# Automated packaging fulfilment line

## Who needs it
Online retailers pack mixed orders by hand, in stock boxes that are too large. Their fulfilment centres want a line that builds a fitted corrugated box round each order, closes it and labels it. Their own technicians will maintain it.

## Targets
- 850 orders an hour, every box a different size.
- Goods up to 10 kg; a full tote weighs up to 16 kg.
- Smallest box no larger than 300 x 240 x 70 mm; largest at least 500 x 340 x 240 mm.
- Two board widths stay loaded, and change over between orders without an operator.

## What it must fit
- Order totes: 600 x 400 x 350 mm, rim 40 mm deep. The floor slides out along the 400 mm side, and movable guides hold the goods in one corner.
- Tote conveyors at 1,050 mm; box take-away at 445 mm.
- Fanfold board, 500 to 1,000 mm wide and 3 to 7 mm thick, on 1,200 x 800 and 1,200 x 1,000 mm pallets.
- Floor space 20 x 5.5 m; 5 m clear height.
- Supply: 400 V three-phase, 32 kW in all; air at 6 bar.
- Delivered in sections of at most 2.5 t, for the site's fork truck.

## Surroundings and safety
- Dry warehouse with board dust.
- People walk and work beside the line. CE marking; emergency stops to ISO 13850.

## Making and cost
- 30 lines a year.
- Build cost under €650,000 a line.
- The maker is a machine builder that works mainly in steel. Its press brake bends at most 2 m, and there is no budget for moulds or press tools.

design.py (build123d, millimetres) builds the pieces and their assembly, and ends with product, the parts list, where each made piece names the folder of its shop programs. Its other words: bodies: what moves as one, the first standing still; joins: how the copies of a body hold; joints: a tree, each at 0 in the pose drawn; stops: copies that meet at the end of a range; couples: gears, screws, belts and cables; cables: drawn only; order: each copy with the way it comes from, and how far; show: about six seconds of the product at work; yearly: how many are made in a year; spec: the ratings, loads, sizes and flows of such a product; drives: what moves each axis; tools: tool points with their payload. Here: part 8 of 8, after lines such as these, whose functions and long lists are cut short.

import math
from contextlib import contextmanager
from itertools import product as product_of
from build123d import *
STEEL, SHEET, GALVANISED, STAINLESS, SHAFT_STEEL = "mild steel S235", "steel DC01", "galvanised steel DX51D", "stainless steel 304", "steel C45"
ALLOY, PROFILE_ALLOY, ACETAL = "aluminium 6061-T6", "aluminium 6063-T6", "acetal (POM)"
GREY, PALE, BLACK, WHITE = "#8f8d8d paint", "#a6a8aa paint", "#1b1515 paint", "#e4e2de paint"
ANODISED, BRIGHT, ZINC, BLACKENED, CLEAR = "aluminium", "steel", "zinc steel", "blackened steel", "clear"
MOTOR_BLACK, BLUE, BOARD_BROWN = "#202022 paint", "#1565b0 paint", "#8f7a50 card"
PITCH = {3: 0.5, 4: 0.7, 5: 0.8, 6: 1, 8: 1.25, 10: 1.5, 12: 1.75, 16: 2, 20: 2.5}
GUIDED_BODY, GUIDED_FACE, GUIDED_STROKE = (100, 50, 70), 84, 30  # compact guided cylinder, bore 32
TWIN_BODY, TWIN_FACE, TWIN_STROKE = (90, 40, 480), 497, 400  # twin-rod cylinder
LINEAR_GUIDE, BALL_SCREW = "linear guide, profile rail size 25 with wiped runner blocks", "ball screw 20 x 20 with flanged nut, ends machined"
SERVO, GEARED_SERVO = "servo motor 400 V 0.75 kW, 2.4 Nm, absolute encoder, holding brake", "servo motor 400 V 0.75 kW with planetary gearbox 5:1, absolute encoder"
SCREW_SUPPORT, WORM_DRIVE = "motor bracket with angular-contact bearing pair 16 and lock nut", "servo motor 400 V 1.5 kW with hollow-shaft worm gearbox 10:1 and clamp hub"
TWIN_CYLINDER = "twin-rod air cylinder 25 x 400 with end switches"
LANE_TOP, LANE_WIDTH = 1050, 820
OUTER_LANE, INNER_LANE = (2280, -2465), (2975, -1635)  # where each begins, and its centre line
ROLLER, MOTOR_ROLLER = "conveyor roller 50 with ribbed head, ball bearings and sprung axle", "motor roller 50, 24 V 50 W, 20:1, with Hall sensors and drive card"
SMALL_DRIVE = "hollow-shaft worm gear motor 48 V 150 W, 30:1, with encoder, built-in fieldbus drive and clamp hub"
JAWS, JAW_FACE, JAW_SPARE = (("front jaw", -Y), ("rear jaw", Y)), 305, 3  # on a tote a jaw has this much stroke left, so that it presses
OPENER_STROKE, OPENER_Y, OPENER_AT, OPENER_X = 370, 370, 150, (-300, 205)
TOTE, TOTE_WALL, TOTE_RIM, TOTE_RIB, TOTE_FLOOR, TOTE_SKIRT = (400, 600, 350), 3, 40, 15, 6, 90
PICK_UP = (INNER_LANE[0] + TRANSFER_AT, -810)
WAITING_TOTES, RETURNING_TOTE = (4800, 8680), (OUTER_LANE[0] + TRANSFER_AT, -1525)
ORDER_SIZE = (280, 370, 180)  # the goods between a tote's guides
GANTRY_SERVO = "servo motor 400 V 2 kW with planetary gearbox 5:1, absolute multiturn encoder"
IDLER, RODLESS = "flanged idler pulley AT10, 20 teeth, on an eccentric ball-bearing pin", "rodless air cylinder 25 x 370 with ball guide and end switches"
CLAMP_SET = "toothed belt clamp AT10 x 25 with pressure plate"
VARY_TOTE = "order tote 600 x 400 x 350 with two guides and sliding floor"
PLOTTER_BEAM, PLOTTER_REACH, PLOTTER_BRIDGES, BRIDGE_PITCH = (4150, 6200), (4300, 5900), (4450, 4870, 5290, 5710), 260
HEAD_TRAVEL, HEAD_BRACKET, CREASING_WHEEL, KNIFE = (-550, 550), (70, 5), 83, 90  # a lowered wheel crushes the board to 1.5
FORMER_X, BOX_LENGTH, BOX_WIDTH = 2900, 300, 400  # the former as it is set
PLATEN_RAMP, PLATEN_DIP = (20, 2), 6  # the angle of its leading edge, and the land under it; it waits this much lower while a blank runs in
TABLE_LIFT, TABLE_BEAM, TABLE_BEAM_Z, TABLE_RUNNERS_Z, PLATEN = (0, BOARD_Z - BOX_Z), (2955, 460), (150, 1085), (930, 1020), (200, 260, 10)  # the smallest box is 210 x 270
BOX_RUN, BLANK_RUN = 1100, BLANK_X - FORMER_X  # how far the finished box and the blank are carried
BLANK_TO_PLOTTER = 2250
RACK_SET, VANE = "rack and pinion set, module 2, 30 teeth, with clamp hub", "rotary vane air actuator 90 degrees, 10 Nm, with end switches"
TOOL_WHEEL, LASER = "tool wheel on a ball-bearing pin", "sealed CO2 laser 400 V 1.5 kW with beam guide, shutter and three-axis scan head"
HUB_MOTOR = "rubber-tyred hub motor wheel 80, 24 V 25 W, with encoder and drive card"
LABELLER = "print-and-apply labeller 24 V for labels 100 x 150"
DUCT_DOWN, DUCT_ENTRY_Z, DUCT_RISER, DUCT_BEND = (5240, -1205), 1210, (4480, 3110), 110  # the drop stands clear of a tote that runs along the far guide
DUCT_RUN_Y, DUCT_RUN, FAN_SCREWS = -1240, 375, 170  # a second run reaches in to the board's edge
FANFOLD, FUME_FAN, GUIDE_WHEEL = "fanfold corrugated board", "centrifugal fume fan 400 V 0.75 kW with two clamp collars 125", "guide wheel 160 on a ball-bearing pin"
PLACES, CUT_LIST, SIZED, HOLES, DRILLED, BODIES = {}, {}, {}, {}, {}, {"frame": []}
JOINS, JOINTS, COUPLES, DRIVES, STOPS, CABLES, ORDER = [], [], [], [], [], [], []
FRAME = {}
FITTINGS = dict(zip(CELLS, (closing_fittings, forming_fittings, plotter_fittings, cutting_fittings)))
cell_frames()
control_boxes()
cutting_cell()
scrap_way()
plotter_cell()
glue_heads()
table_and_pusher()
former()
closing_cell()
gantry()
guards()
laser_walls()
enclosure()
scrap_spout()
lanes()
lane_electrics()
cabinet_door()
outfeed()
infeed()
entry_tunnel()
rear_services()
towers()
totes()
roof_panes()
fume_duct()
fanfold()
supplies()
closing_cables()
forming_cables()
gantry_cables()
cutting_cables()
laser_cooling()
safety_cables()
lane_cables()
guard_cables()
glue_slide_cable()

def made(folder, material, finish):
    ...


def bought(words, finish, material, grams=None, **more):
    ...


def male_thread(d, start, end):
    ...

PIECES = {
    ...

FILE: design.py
    "Board blank": bought("corrugated blank, cut to length", BOARD_BROWN, "card", prop=True),
    "Plotter side": made("plotter_side", STEEL, GREY),
    "Wide conveyor tie": made("wide_conveyor_tie", STEEL, GREY),
    "Plotter bed": made("plotter_bed", STEEL, GREY),
    "Wide drum shaft": made("wide_drum_shaft", SHAFT_STEEL, BRIGHT),
    "Trough drum shaft": made("trough_drum_shaft", SHAFT_STEEL, BRIGHT),
    "Wide drum tube": made("wide_drum_tube", STEEL, BRIGHT),
    "Plotter belt": bought("stainless compound-weave wire conveyor belt 1100 wide, closed by a hinge lacing", "stainless steel", "stainless steel", 55000),
    "Runner": bought(LINEAR_GUIDE, "#5c6066 paint", "steel"),
    "Cap screw M6x25": {"bought": "ISO4762 M6x25", "finish": ZINC},
    "Rail stop": made("rail_stop", ACETAL, "black plastic"),
    "Rack": bought(RACK_SET, BLACKENED, "steel"),
    "Cap screw M6x20": {"bought": "ISO4762 M6x20", "finish": ZINC},
    "Geared servo": bought(GEARED_SERVO, MOTOR_BLACK, "steel", 5200),
    "Geared shaft": bought(GEARED_SERVO, BRIGHT, "steel"),
    "Pinion": bought(RACK_SET, BLACKENED, "steel"),
    "Creasing wheel": bought(TOOL_WHEEL, BRIGHT, "steel"),
    "Laser source": bought(LASER, "#a9a9a7 paint", "aluminium", 168000),
    "Scan head": bought(LASER, "#12508c paint", "aluminium", 55000),
    "Tow arm": made("tow_arm", STEEL, ZINC),
    "Glue head": bought("electric hot-melt jet gun 230 V 200 W with thermostat and thermal fuse", "brass", "aluminium", 600),
    "Lid plough": made("lid_plough", STAINLESS, "stainless steel"),
    "Button screw M6x10": {"bought": "ISO7380 M6x10"},
    "Motor bracket": bought(SCREW_SUPPORT, BLACKENED, "aluminium", 1100),
    "Support bearing": bought(SCREW_SUPPORT, BRIGHT, "steel"),
    "Coupling": bought("bellows clamp coupling 16/16", ANODISED, "aluminium"),
    "Servo": bought(SERVO, MOTOR_BLACK, "steel", 3400),
    "Servo shaft": bought(SERVO, BRIGHT, "steel"),
    "Ball screw 720": bought(BALL_SCREW, BRIGHT, "steel"),
    "Ball nut": bought(BALL_SCREW, BRIGHT, "steel"),
    "Nut holder": made("nut_holder", ALLOY, ANODISED),
    "Screw end bearing": bought("floating end bearing 20 on a foot, for a ball screw", BLACKENED, "steel", 450),
    "Table arm": made("table_arm", ALLOY, ANODISED),
    "Platen": made("platen", ALLOY, ANODISED),
    "Countersunk screw M6x25": {"bought": "ISO10642 M6x25", "finish": ZINC},
    "Twin cylinder": bought(TWIN_CYLINDER, ANODISED, "aluminium", 2600),
    "Twin rods": bought(TWIN_CYLINDER, BRIGHT, "steel"),
    "Pusher plate": made("pusher_plate", STAINLESS, "stainless steel"),
    "Former beam": made("former_beam", PROFILE_ALLOY, ANODISED),
    "Bridge shoe": made("bridge_shoe", ALLOY, ANODISED),
    "Countersunk screw M8x30": {"bought": "ISO10642 M8x30", "finish": ZINC},
    "Former bridge": made("former_bridge", PROFILE_ALLOY, ANODISED),
    "Ball screw 785": bought(BALL_SCREW, BRIGHT, "steel"),
    "Corner plate": made("corner_plate", ALLOY, ANODISED),
    "Gun carriage": made("gun_carriage", ALLOY, ANODISED),
    "Actuator riser": made("actuator_riser", ALLOY, ANODISED),
    "Vane actuator": bought(VANE, ANODISED, "aluminium", 520),
    "Vane output": bought(VANE, BRIGHT, "steel"),
    "Cap screw M6x90": {"bought": "ISO4762 M6x90", "finish": ZINC},
    "Folder": made("folder", STEEL, ZINC),
    "Wheel bracket": made("wheel_bracket", STEEL, ZINC),
    "Run-in blade": made("run_in_blade", STAINLESS, "stainless steel"),
    "Feed wheel axle": bought(HUB_MOTOR, BRIGHT, "steel"),
    "Feed wheel": bought(HUB_MOTOR, "black plastic", "aluminium", 600),
    "Box side": made("box_side", STEEL, GREY),
    "Box bed": made("box_bed", STEEL, GREY),
    "Box belt": bought("polyurethane conveyor belt 300 wide, closed by a hinge lacing", "#4f9a68 rubber", "polyurethane rubber"),
    "Cleat": made("cleat", STEEL, ZINC),
    "Press plate": made("press_plate", ALLOY, ANODISED),
    "Label pad": made("label_pad", ALLOY, ANODISED),
    "Labeller": bought(LABELLER, "#77797c paint", "aluminium", 21000),
    "Label reel": bought(LABELLER, "#d2b478 card", "card", prop=True),
    "Glue melter": bought("hot-melt glue melter 400 V 4 kW, 7 litres, for four heated hoses, with pump, thermostat and thermal fuse", "#c9c9c4 paint", "steel", 42000),
    "Finished box": bought("corrugated box, closed", BOARD_BROWN, "card", prop=True),
    "Gantry beam": made("gantry_beam", PROFILE_ALLOY, ANODISED),
    "Gantry cross beam": made("gantry_cross_beam", PROFILE_ALLOY, ANODISED),
    "Gantry motor plate": made("gantry_motor_plate", ALLOY, ANODISED),
    "Gantry gearbox": bought(GANTRY_SERVO, "#c8563c paint", "steel", 5500),
    "Gantry shaft": bought(GANTRY_SERVO, BRIGHT, "steel"),
    "Gantry motor": bought(GANTRY_SERVO, MOTOR_BLACK, "steel", 9500),
    "Drive pulley": bought("flanged toothed pulley AT10, 20 teeth, with clamp hub 20", ANODISED, "aluminium"),
    "Gantry spacer": made("gantry_spacer", ALLOY, ANODISED),
    "Idler pin": bought(IDLER, BRIGHT, "steel"),
    "Idler pulley": bought(IDLER, ANODISED, "aluminium"),

    "Gantry bridge": made("gantry_bridge", PROFILE_ALLOY, ANODISED),
    "Bridge end": made("bridge_end", ALLOY, ANODISED),
    "Belt clamp": bought(CLAMP_SET, ANODISED, "aluminium"),
    "Traverse motor plate": made("traverse_motor_plate", ALLOY, ANODISED),
    "Traverse idler plate": made("traverse_idler_plate", ALLOY, ANODISED),
    "Gantry carriage": made("gantry_carriage", ALLOY, ANODISED),
    "Head cap": made("head_cap", STEEL, MOTOR_BLACK),
    "Head hood": made("head_hood", SHEET, MOTOR_BLACK),
    "Traverse arm": made("traverse_arm", ALLOY, ANODISED),
    "Gantry column": made("gantry_column", PROFILE_ALLOY, ANODISED),
    "Gripper plate": made("gripper_plate", ALLOY, ANODISED),
    "Opener cylinder": bought(RODLESS, ANODISED, "aluminium", 1900),
    "Opener slide": bought(RODLESS, BLACKENED, "aluminium"),
    "Traverse belt": bought("toothed belt 25 AT10, steel cord", "white rubber", "polyurethane rubber"),
    "Travel belt": bought("toothed belt 25 AT10, steel cord", "white rubber", "polyurethane rubber"),
    "Closing plinth": made("closing_plinth", SHEET, GREY),
    "Closing lower panel": made("closing_lower_panel", SHEET, BLACK),
    "Closing upper panel": made("closing_upper_panel", SHEET, BLACK),
    "Closing band": made("closing_band", SHEET, GREY),
    "Forming plinth": made("forming_plinth", SHEET, GREY),
    "Forming lower panel": made("forming_lower_panel", SHEET, BLACK),
    "Forming band": made("forming_band", SHEET, GREY),
    "Narrow panel": made("narrow_panel", SHEET, BLACK),
    "Narrow band": made("narrow_band", SHEET, GREY),
    "Plotter plinth": made("plotter_plinth", SHEET, GREY),
    "Plotter lower panel": made("plotter_lower_panel", SHEET, BLACK),
    "Plotter band": made("plotter_band", SHEET, GREY),
    "Duct panel": made("duct_panel", SHEET, BLACK),
    "Cutting plinth": made("cutting_plinth", SHEET, GREY),
    "Cutting lower panel": made("cutting_lower_panel", SHEET, BLACK),
    "Cutting upper panel": made("cutting_upper_panel", SHEET, BLACK),
    "Cutting band": made("cutting_band", SHEET, GREY),
    "Door jamb": made("door_jamb", SHEET, PALE),
    "Door": made("door", SHEET, BLACK),
    "Hinge leaf": bought("guard door hinge with friction detent", "black plastic", "zinc"),
    "Hinge wing": bought("guard door hinge with friction detent", "black plastic", "zinc"),
    "Door tag": bought("coded lock tongue for a safety switch", "yellow paint", "zinc"),
    "Door handle": bought("stainless bar handle 25 x 630", "stainless steel", "stainless steel", 700),
    "End band": made("end_band", SHEET, GREY),
    "Exit panel": made("exit_panel", SHEET, BLACK),
    "Exit side panel": made("exit_side_panel", SHEET, BLACK),
    "Exit plinth": made("exit_plinth", SHEET, GREY),
    "Entry panel": made("entry_panel", SHEET, BLACK),
    "Entry sill panel": made("entry_sill_panel", SHEET, BLACK),
    "End plinth": made("end_plinth", SHEET, GREY),
    "Raised end band": made("raised_end_band", SHEET, GREY),
    "Bay left panel": made("bay_left_panel", SHEET, BLACK),
    "Bay side band": made("bay_side_band", SHEET, GREY),
    "Bay right panel": made("bay_right_panel", SHEET, BLACK),
    "Bay front panel": made("bay_front_panel", SHEET, BLACK),
    "Bay front band": made("bay_front_band", SHEET, GREY),
    "Exit pane": made("exit_pane", "acrylic", CLEAR),
    "Button screw M5x16": {"bought": "ISO7380 M5x16", "finish": ZINC},
    "Press pane": made("press_pane", "acrylic", CLEAR),
    "Forming pane": made("forming_pane", "acrylic", CLEAR),
    "Plotter pane": made("plotter_pane", "acrylic", CLEAR),
    "Cutting pane": made("cutting_pane", "acrylic", CLEAR),
    "Lane leg": made("lane_leg", PROFILE_ALLOY, ANODISED),
    "Leg foot plate": made("leg_foot_plate", STEEL, BLACK),
    "Leg foot": bought("levelling foot M12 x 80, base 60", "black plastic", "steel", 150, threads=male_thread(12, 95, 25)),
    "Leg head plate": made("leg_head_plate", STEEL, GREY),
    "Leg tie": made("leg_tie", PROFILE_ALLOY, ANODISED),
    "Cap screw M8x100": {"bought": "ISO4762 M8x100", "finish": ZINC},
    "Head far frame": made("head_far_frame", STEEL, GREY),
    "Lane roller": bought(ROLLER, "#a9b4b8 paint", "steel", 1350),
    "Lane motor axle": bought(MOTOR_ROLLER, BRIGHT, "steel"),
    "Lane motor roller": bought(MOTOR_ROLLER, "#a9b4b8 paint", "steel", 1700),
    "Head near frame": made("head_near_frame", STEEL, GREY),
    "Head guide": made("head_guide", STEEL, GREY),
    "Gate guide": made("gate_guide", STEEL, GREY),
    "Inner tail far frame": made("inner_tail_far_frame", STEEL, GREY),
    "Inner tail near frame": made("inner_tail_near_frame", STEEL, GREY),
    "Inner tail guide": made("inner_tail_guide", STEEL, GREY),
    "Splice plate": made("splice_plate", STEEL, GREY),
    "Transfer beam": made("transfer_beam", STEEL, GREY),
    "Transfer base": made("transfer_base", STEEL, GREY),
    "Transfer cheek": made("transfer_cheek", STEEL, GREY),
    "Transfer shaft": made("transfer_shaft", SHAFT_STEEL, BRIGHT),
    "Transfer pulley": made("transfer_pulley", ALLOY, ANODISED),
    "Set screw M6x12": {"bought": "ISO4026 M6x12"},
    "Small gear motor": bought(SMALL_DRIVE, MOTOR_BLACK, "aluminium", 1600),
    "Small gear hub": bought(SMALL_DRIVE, BRIGHT, "steel"),
    "Transfer belt": bought("polyurethane transfer belt 56 wide, welded in place with 3% stretch", "#4f9a68 rubber", "polyurethane rubber"),
    "Outer tail far frame": made("outer_tail_far_frame", STEEL, GREY),
    "Outer tail near frame": made("outer_tail_near_frame", STEEL, GREY),
    "Outer tail guide": made("outer_tail_guide", STEEL, GREY),
    "Return spur frame": made("return_spur_frame", STEEL, GREY),
    "Spur roller": bought(ROLLER, "#a9b4b8 paint", "steel", 850),
    "Spur motor axle": bought(MOTOR_ROLLER, BRIGHT, "steel"),
    "Spur motor roller": bought(MOTOR_ROLLER, "#a9b4b8 paint", "steel", 1300),
    "Spur guide": made("spur_guide", STEEL, GREY),
    "Infeed spur frame": made("infeed_spur_frame", STEEL, GREY),
    "Tote stop": made("tote_stop", STEEL, GREY),
    "Lane fascia": made("lane_fascia", STEEL, GREY),
    "Lane end rail": made("lane_end_rail", STEEL, GREY),
    "Lead sleeve": bought("rubber cable sleeve 8 x 5", "black rubber", "rubber EPDM"),
    "Photo-eye": bought("teach-in photo-eye 24 V, for a reflector or diffuse with background suppression", "black plastic", "ABS"),
    "Reflector": bought("prism reflector on foot", "#b9b9b9 plastic", "ABS"),
    "Button box": bought("button box with stop button, two channels", "#b5b5b5 plastic", "ABS", 450),
    "Stop button": bought("button box with stop button, two channels", "red plastic", "ABS"),
    "Start button": bought("button box with stop button, two channels", "green plastic", "ABS"),
    "Arch post": made("arch_post", PROFILE_ALLOY, ANODISED),
    "Arch lintel": made("arch_lintel", PROFILE_ALLOY, ANODISED),
    "Cap screw M8x60": {"bought": "ISO4762 M8x60", "finish": ZINC},
    "Measuring bar": bought("laser profile bar 24 V that reads the tote's guides", ANODISED, "aluminium", 2200),
    "Code reader": bought("fixed code reader 24 V", "black plastic", "aluminium", 400),
    "Cabinet rail": made("cabinet_rail", PROFILE_ALLOY, ANODISED),
    "Cabinet shell": made("cabinet_shell", SHEET, GREY),
    "Cabinet end": made("cabinet_end", SHEET, GREY),
    "Board post": bought("hexagon spacer M3 x 25", "brass", "brass"),
    "Cap screw M3x10": {"bought": "ISO4762 M3x10", "finish": ZINC},
    "Lane board": made("lane_board", "FR4", "green plastic"),
    "Grommet": bought("push-in cable grommet 24", "black rubber", "rubber EPDM"),
    "Main switch": bought("lockable isolator 400 V with fuses 50 A", "#d8d8d4 plastic", "PA6", 900),
    "Cabinet door": made("cabinet_door", SHEET, GREY),
    "Outfeed sole": made("outfeed_sole", STEEL, GREY),
    "Outfeed leg": made("outfeed_leg", STEEL, GREY),
    "Outfeed head": made("outfeed_head", STEEL, GREY),
    "Outfeed side": made("outfeed_side", STEEL, GREY),
    "Outfeed conveyor tie": made("outfeed_conveyor_tie", STEEL, GREY),
    "Outfeed bed": made("outfeed_bed", STEEL, GREY),
    "Outfeed drum shaft": made("outfeed_drum_shaft", SHAFT_STEEL, BRIGHT),
    "Outfeed drum tube": made("outfeed_drum_tube", STEEL, BRIGHT),
    "Outfeed belt": bought("polyurethane conveyor belt 700 wide, closed by a hinge lacing", "#26323c rubber", "polyurethane rubber"),
    "Outfeed arm": made("outfeed_arm", PROFILE_ALLOY, ANODISED),
    "Outfeed rail": made("outfeed_rail", PROFILE_ALLOY, ANODISED),
    "Outfeed guide": made("outfeed_guide", STAINLESS, "stainless steel"),
    "Chain end": bought("end bracket with strain relief, of an energy chain R75, 60 x 24, inside 48 x 18", ZINC, "steel"),
    "Infeed base rail": made("infeed_base_rail", STEEL, GREY),
    "Infeed base end": made("infeed_base_end", STEEL, GREY),
    "Infeed post": made("infeed_post", STEEL, GREY),
    "Infeed rail": made("infeed_rail", STEEL, GREY),
    "Tower cross": made("tower_cross", STEEL, GREY),
    "Infeed side": made("infeed_side", STEEL, GREY),
    "Trough bar": made("trough_bar", STEEL, GREY),
    "Chute bar": made("chute_bar", STEEL, GREY),
    "Feed floor": made("feed_floor", GALVANISED, ZINC),
    "Trough deck": made("trough_deck", GALVANISED, ZINC),
    "Nip sleeve": bought("vulcanised rubber roller lagging 110 x 1100", "black rubber", "rubber NBR"),
    "Nip slide": made("nip_slide", STEEL, GREY),
    "Trough base rail": made("trough_base_rail", STEEL, GREY),
    "Trough base cross": made("trough_base_cross", STEEL, GREY),
    "Tower 1 post": made("tower_1_post", STEEL, GREY),
    "Bearing pad": made("bearing_pad", STEEL, GREY),
    "Guide arm": made("guide_arm", STEEL, GREY),
    "Trough side": made("trough_side", STEEL, GREY),
    "Tower foot": made("tower_foot", STEEL, GREY),
    "Tower 2 post": made("tower_2_post", STEEL, GREY),
    "Tower 3 post": made("tower_3_post", STEEL, GREY),
    "Tower tie 1": made("tower_tie_1", STEEL, GREY),
    "Tower tie 2": made("tower_tie_2", STEEL, GREY),
    "Tower stub": made("tower_stub", STEEL, GREY),
    "Tower outrigger": made("tower_outrigger", STEEL, GREY),
    "Loop pan": made("loop_pan", STAINLESS, "stainless steel"),
    "Pan cheek": made("pan_cheek", STAINLESS, "stainless steel"),
    "Upper chute": made("upper_chute", STAINLESS, "stainless steel"),
    "Lower chute": made("lower_chute", STAINLESS, "stainless steel"),
    "Chute cheek": made("chute_cheek", STAINLESS, "stainless steel"),
    "Reel star": made("reel_star", ALLOY, ANODISED),
    "Reel rod": made("reel_rod", ALLOY, ANODISED),
    "Reel axle": made("reel_axle", SHAFT_STEEL, BLACKENED),
    "Reel hub": made("reel_hub", STEEL, BLACKENED),
    "Mast rod post": made("mast_rod_post", STEEL, PALE),
    "Guide rod": made("guide_rod", STEEL, PALE),
    "Guide disc": made("guide_disc", ACETAL, "white plastic"),
    "Hold-down arm": made("hold_down_arm", STEEL, MOTOR_BLACK),
    "Guide wheel pin": bought(GUIDE_WHEEL, BLACKENED, "steel"),
    "Clamp collar": bought("slit clamp collar 25 x 45 x 15 with its screw", ZINC, "steel"),
    "Guide wheel": bought(GUIDE_WHEEL, "white plastic", "PA6"),
    "Hold-down block": made("hold_down_block", ALLOY, MOTOR_BLACK),
    "Arm block": made("arm_block", ALLOY, MOTOR_BLACK),
    "Side guide": made("side_guide", ALLOY, MOTOR_BLACK),
    "Tote body": bought(VARY_TOTE, "#8e8e8c plastic", "PP", prop=True),
    "Tote rim": bought(VARY_TOTE, "#3a3a3c plastic", "PP", prop=True),
    "Tote floor": bought(VARY_TOTE, "#5a9a6c plastic", "PP", prop=True),
    "Jaw": made("jaw", STEEL, ZINC),
    "Opener finger": made("opener_finger", STEEL, ZINC),
    "Fume fan": bought(FUME_FAN, "#8a8a8a paint", "steel", 21000),
    "Duct run": made("duct_run", STAINLESS, "stainless steel"),
    "Duct elbow": bought("pressed stainless duct elbow 125, 90 degrees", "stainless steel", "stainless steel"),
    "Duct riser": made("duct_riser", STAINLESS, "stainless steel"),
    "Duct drop": made("duct_drop", STAINLESS, "stainless steel"),
    "Narrow pallet": bought("pallet 1200 x 800", "pine", "pine", prop=True),
    "Narrow stack": bought(FANFOLD + " 650 wide", "#76623f card", "corrugated card", 95000, prop=True),
    "Narrow web": bought(FANFOLD + " 650 wide", BOARD_BROWN, "card", prop=True, flexible=True),
    "Wide pallet": bought("pallet 1200 x 1000", "pine", "pine", prop=True),
    "Wide stack": bought(FANFOLD + " 1000 wide", "#76623f card", "corrugated card", 250000, prop=True),
    "Wide web": bought(FANFOLD + " 1000 wide", BOARD_BROWN, "card", prop=True, flexible=True),
    "Closing door rail": made("closing_door_rail", STEEL, BLACK),
    "Forming door rail": made("forming_door_rail", STEEL, BLACK),
    "Feed beam": made("feed_beam", STEEL, GREY),
    "Control box hatch": made("control_box_hatch", SHEET, PALE),
    "Locking bush": bought("keyless clamp bush (locking assembly) 25 x 50, 380 Nm", BRIGHT, "steel"),
    "Hex screw M8x90": {"bought": "ISO4017 M8x90", "finish": ZINC},
    "Counter knife": bought("hardened and ground counter knife 1130 x 40 x 10", BRIGHT, "steel"),
    "Stripper ring": bought(TOOL_WHEEL, "#b5482f rubber", "foam rubber"),
    "Scrap chute": made("scrap_chute", GALVANISED, ZINC),
    "Suction head": bought("non-contact Bernoulli suction head 64 with a coned rim, on a stem, 10 N", ANODISED, "aluminium"),
    "Suction cup": bought("flat suction cup 40 on a two-hole flange", "#33475c plastic", "PA6"),
    "Ejector": bought("vacuum ejector with silencer, 45 l/min", ANODISED, "aluminium", 90),
    "End folder": made("end_folder", STEEL, ZINC),
    "Tucker": made("tucker", STEEL, ZINC),
    "Lid folder": made("lid_folder", STEEL, ZINC),
    "Lid carriage": made("lid_carriage", ALLOY, ANODISED),
    "Pad face": bought("vacuum tamp plate for labels 100 x 150", ANODISED, "aluminium"),
    "Rim block": made("rim_block", ALLOY, ANODISED),
    "Clamp plate": bought(CLAMP_SET, BRIGHT, "steel"),
    "Laser wall panel": made("laser_wall_panel", SHEET, BLACK),
    "Closing sill panel": made("closing_sill_panel", SHEET, BLACK),
    "Closing door": made("closing_door", SHEET, BLACK),
    "Forming sill panel": made("forming_sill_panel", SHEET, BLACK),
    "Forming door": made("forming_door", SHEET, BLACK),
    "Plotter sill panel": made("plotter_sill_panel", SHEET, BLACK),
    "Plotter door": made("plotter_door", SHEET, BLACK),
    "Pane rib": made("pane_rib", "acrylic", CLEAR),
    "Scrap spout": made("scrap_spout", GALVANISED, ZINC),
    "Zone belt 125": bought("elastic ribbed belt PJ 3", "black rubber", "polyurethane rubber"),
    "Zone belt 62": bought("elastic ribbed belt PJ 3", "black rubber", "polyurethane rubber"),
    "Transfer slider": made("transfer_slider", STEEL, GREY),
    "Lane stop": made("lane_stop", STEEL, GREY),
    "Entry tunnel": made("entry_tunnel", SHEET, BLACK),
    "Chiller": bought("air-cooled water chiller 400 V 6 kW, cooling 15 kW, with pump and flow switch", "#c9c9c4 paint", "steel", 250000),
    "Rear opener finger": made("rear_opener_finger", STEEL, ZINC),
    "Bay stay": made("bay_stay", STEEL, GREY),
    "Rail 920": bought(LINEAR_GUIDE, BRIGHT, "steel"),
    "Rail 280": bought(LINEAR_GUIDE, BRIGHT, "steel"),
    "Rail 1920": bought(LINEAR_GUIDE, BRIGHT, "steel"),
    "Shock absorber": bought("hydraulic emergency-stop shock absorber, body 25, stroke 25, 250 J, in a foot block", BLACKENED, "steel"),
}
for name, holes in HOLES.items():
    if "bought" in PIECES[name]:
        for at, way, d, depth, kind in holes:
            if kind == "tapped":
                floor = [round(a - w * (depth + 2 * PITCH[d]), 2) for a, w in zip(at, way)]
                PIECES[name].setdefault("threads", []).append({"male": False, "d": d, "pitch": PITCH[d], "from": list(at), "to": floor})

ZONES = {j["name"]: -1 if j["at"][1] == INNER_LANE[1] or j["at"][0] == RETURNING_TOTE[0] else 1 for j in JOINTS if " zone " in j["name"]}  # the way that each turns
WHEELS, SKIRTS = [f"feed wheel {k}" for k in range(1, 7)], ("lid flap", "front skirt", "rear skirt")
BRIDGES, HEADS_ON_BRIDGES = ([f"{kind} {k + 1}" for k in range(len(PLOTTER_BRIDGES))] for kind in ("bridge", "head"))
HEAD_LIFTS = [f"{name} lift" for name in HEADS_ON_BRIDGES]
FOLDERS, TUCKERS = ([f"{kind} {k}" for k in range(1, 5)] for kind in ("wall folder", "corner tucker"))
ORDER_AT = [at + (size - order) / 2 - 28 for at, size, order in zip(PICK_UP, TOTE, ORDER_SIZE)]
OVER_FORMER = {"gantry travel": -ORDER_AT[1], "gantry traverse": FORMER_X - ORDER_AT[0]}


def all_to(value, *groups):
    return {name: value for names in groups for name in names}


def rollers(angle):
    return {name: angle * sense for name, sense in ZONES.items()}


SHOW = [  # the stations work on successive orders: one box is folded, closed and labelled while the next blank is cut and creased; that runs into the former, and the tote is emptied onto it
    {"move": {"gantry lift": 450, "arriving tote": 1100, "fed blank": BLANK_TO_PLOTTER, "cross cut": HEAD_TRAVEL[0], **rollers(720), **all_to(90, FOLDERS, TUCKERS), "lid press": -170,
              **all_to(-720, ("upper feed", "lower feed", "cutting belt", "plotter belt"))}, "seconds": 0.7},
    {"move": {"arriving tote": 2200, "cross cut lift": GUIDED_STROKE, "cross cut": HEAD_TRAVEL[1], **rollers(1440), "table lift": TABLE_LIFT[1], **all_to(0, FOLDERS, TUCKERS),
              **all_to(180, BRIDGES), **dict(zip(HEADS_ON_BRIDGES, (-400, 200, -200, 400)))}, "seconds": 0.7},
    {"move": {"pusher": TWIN_STROKE, "cross cut lift": 0, **all_to(GUIDED_STROKE, HEAD_LIFTS), **all_to(90, SKIRTS)}, "seconds": 0.4},
    {"move": {"pusher": 0, "head 1": 400, "head 4": -400, "lid press": 0, **all_to(0, SKIRTS), "label pad": 220}, "seconds": 0.4},
    {"move": {"table lift": PLATEN_DIP, "label pad": 0, **all_to(0, HEAD_LIFTS), **all_to(-100, BRIDGES), "leaving box": BOX_RUN, **all_to(-480, ("box belt", "outfeed belt")),
              **all_to(30, ("former length", "former width 1", "former width 2", "glue width", "lid width"))}, "seconds": 0.6},
    {"move": {**OVER_FORMER, "fed blank": BLANK_RUN, "plotter belt": -2160, **all_to(1440, WHEELS), "scrap belt": 540, "arriving tote": 3000, **rollers(1960)}, "seconds": 0.9},
    {"move": {"table lift": 0, "gantry lift": 60}, "seconds": 0.4},
    {"move": {"floor opener": OPENER_STROKE}, "seconds": 0.4},
    {"move": {"gantry lift": 450}, "seconds": 0.4},
    {"move": {"floor opener": 0, "gantry travel": 0, "gantry traverse": RETURNING_TOTE[0] - PICK_UP[0]}, "seconds": 0.5},
    {"move": {"gantry lift": 0, "inner transfer": -480, "outer transfer": 480}, "seconds": 0.5},
    {"move": all_to(GUIDED_STROKE - JAW_SPARE, ("front jaw", "rear jaw")), "seconds": 0.2},
]

product = {
    "name": "Automated packaging line with tote gantry",
    "yearly": 30,
    "pieces": PIECES,
    "bodies": BODIES,
    "joins": JOINS,
    "joints": JOINTS,
    "couples": COUPLES,
    "stops": STOPS,
    "drives": DRIVES,
    "tools": [{"on": FRAME["gripper"], "at": [*PICK_UP, LANE_TOP + TOTE[2] / 2], "payload_kg": 16}],  # 10 kg of goods and their tote
    # Rails, all:
    #   400 V three-phase, 50 A: floor -> fused isolator on the rear wall -> breakers in the main box -> its 24 V supply, glue melter, fume fan, chiller,
    #     and the contactors -> laser, 48 V supply, three servo drives, and the drive box's breakers -> five servo drives, the other supplies.
    #     A drive has three axes of 6 A rated and 18 A peak; each has a 2.5 mm2 hybrid cable with encoder and brake cores.
    #   24 V, 40 A, main box, always on: controller, fan and valves, the three safety relays by their trunk, and with the fieldbus every I/O block and sensor.
    #     Through the safety relay, which passes the fieldbus on: the spurs' motor rollers and the six feed wheels (2 A each).
    #   24 V, 40 A, behind the contactors: drive box (fan, valves) and lane cabinet (lane board, and two chains of motor rollers: 15 A each on 4 mm2,
    #     with a fieldbus pair from the I/O block to every drive card).
    #   48 V, 20 A, main box and lane cabinet: outfeed, scrap and two transfer motors (4 A, 1.5 mm2); each has its drive built in, and a fieldbus lead from the I/O block.
    #   Earth, 10 mm2: mains cable -> breakers' earth bar -> a stud in each box, and from frame to frame.
    #   Air, 6 bar: floor -> valve terminal of each box, with its dump valve -> cylinders, vane actuators, ejectors and suction heads; end switches return to that terminal.
    #   Water, 25 l/min: chiller -> laser source and scan head -> chiller. The laser sheds 12 kW.
    # Main box drives: box belt, lid press, former length, two former widths, table lift, gantry travel, traverse and lift.
    # Drive box drives: four bridges, four heads, cross cut, plotter belt, cutting belt, upper and lower feed, lid width, glue width.
    #   Each plotter bridge's energy chain carries its own servo's cable, its head's, and the air line; each head's chain, and the cross cut's, carries the air line on.
    # Board eyes: both feeds, the knife and the plotter's entry -> drive box I/O; the plotter's exit, press and labeller -> main box I/O; the former's four -> feed wheels' cards.
    # Lane cabinet; measuring bar, code reader and the eye at the lane's stop -> I/O block.
    #.
    # Stop circuit, two channels and apart from the fieldbus: five stop buttons, eight door switches, the exit's light curtain and the bay's two scanners -> the nearest box's safety relay -> trunk to the other two.
    #   They brake the drives, then open both contactors, take the torque off, shut the laser and dump the air. The ball screws' servos hold their loads on spring brakes.
    "cables": CABLES,
    "order": ORDER,
    "show": SHOW,
    "spec": {"grams": 8_000_000, "volts": 400, "watts": 32_000,
             "flows": [{"of": "air", "in": [DUCT_DOWN[0], DUCT_DOWN[1] + DUCT_BEND + DUCT_RUN - 20, DUCT_ENTRY_Z], "out": [DUCT_RISER[0], DUCT_RUN_Y, DUCT_RISER[1] - 20], "bore": 110}]},
}
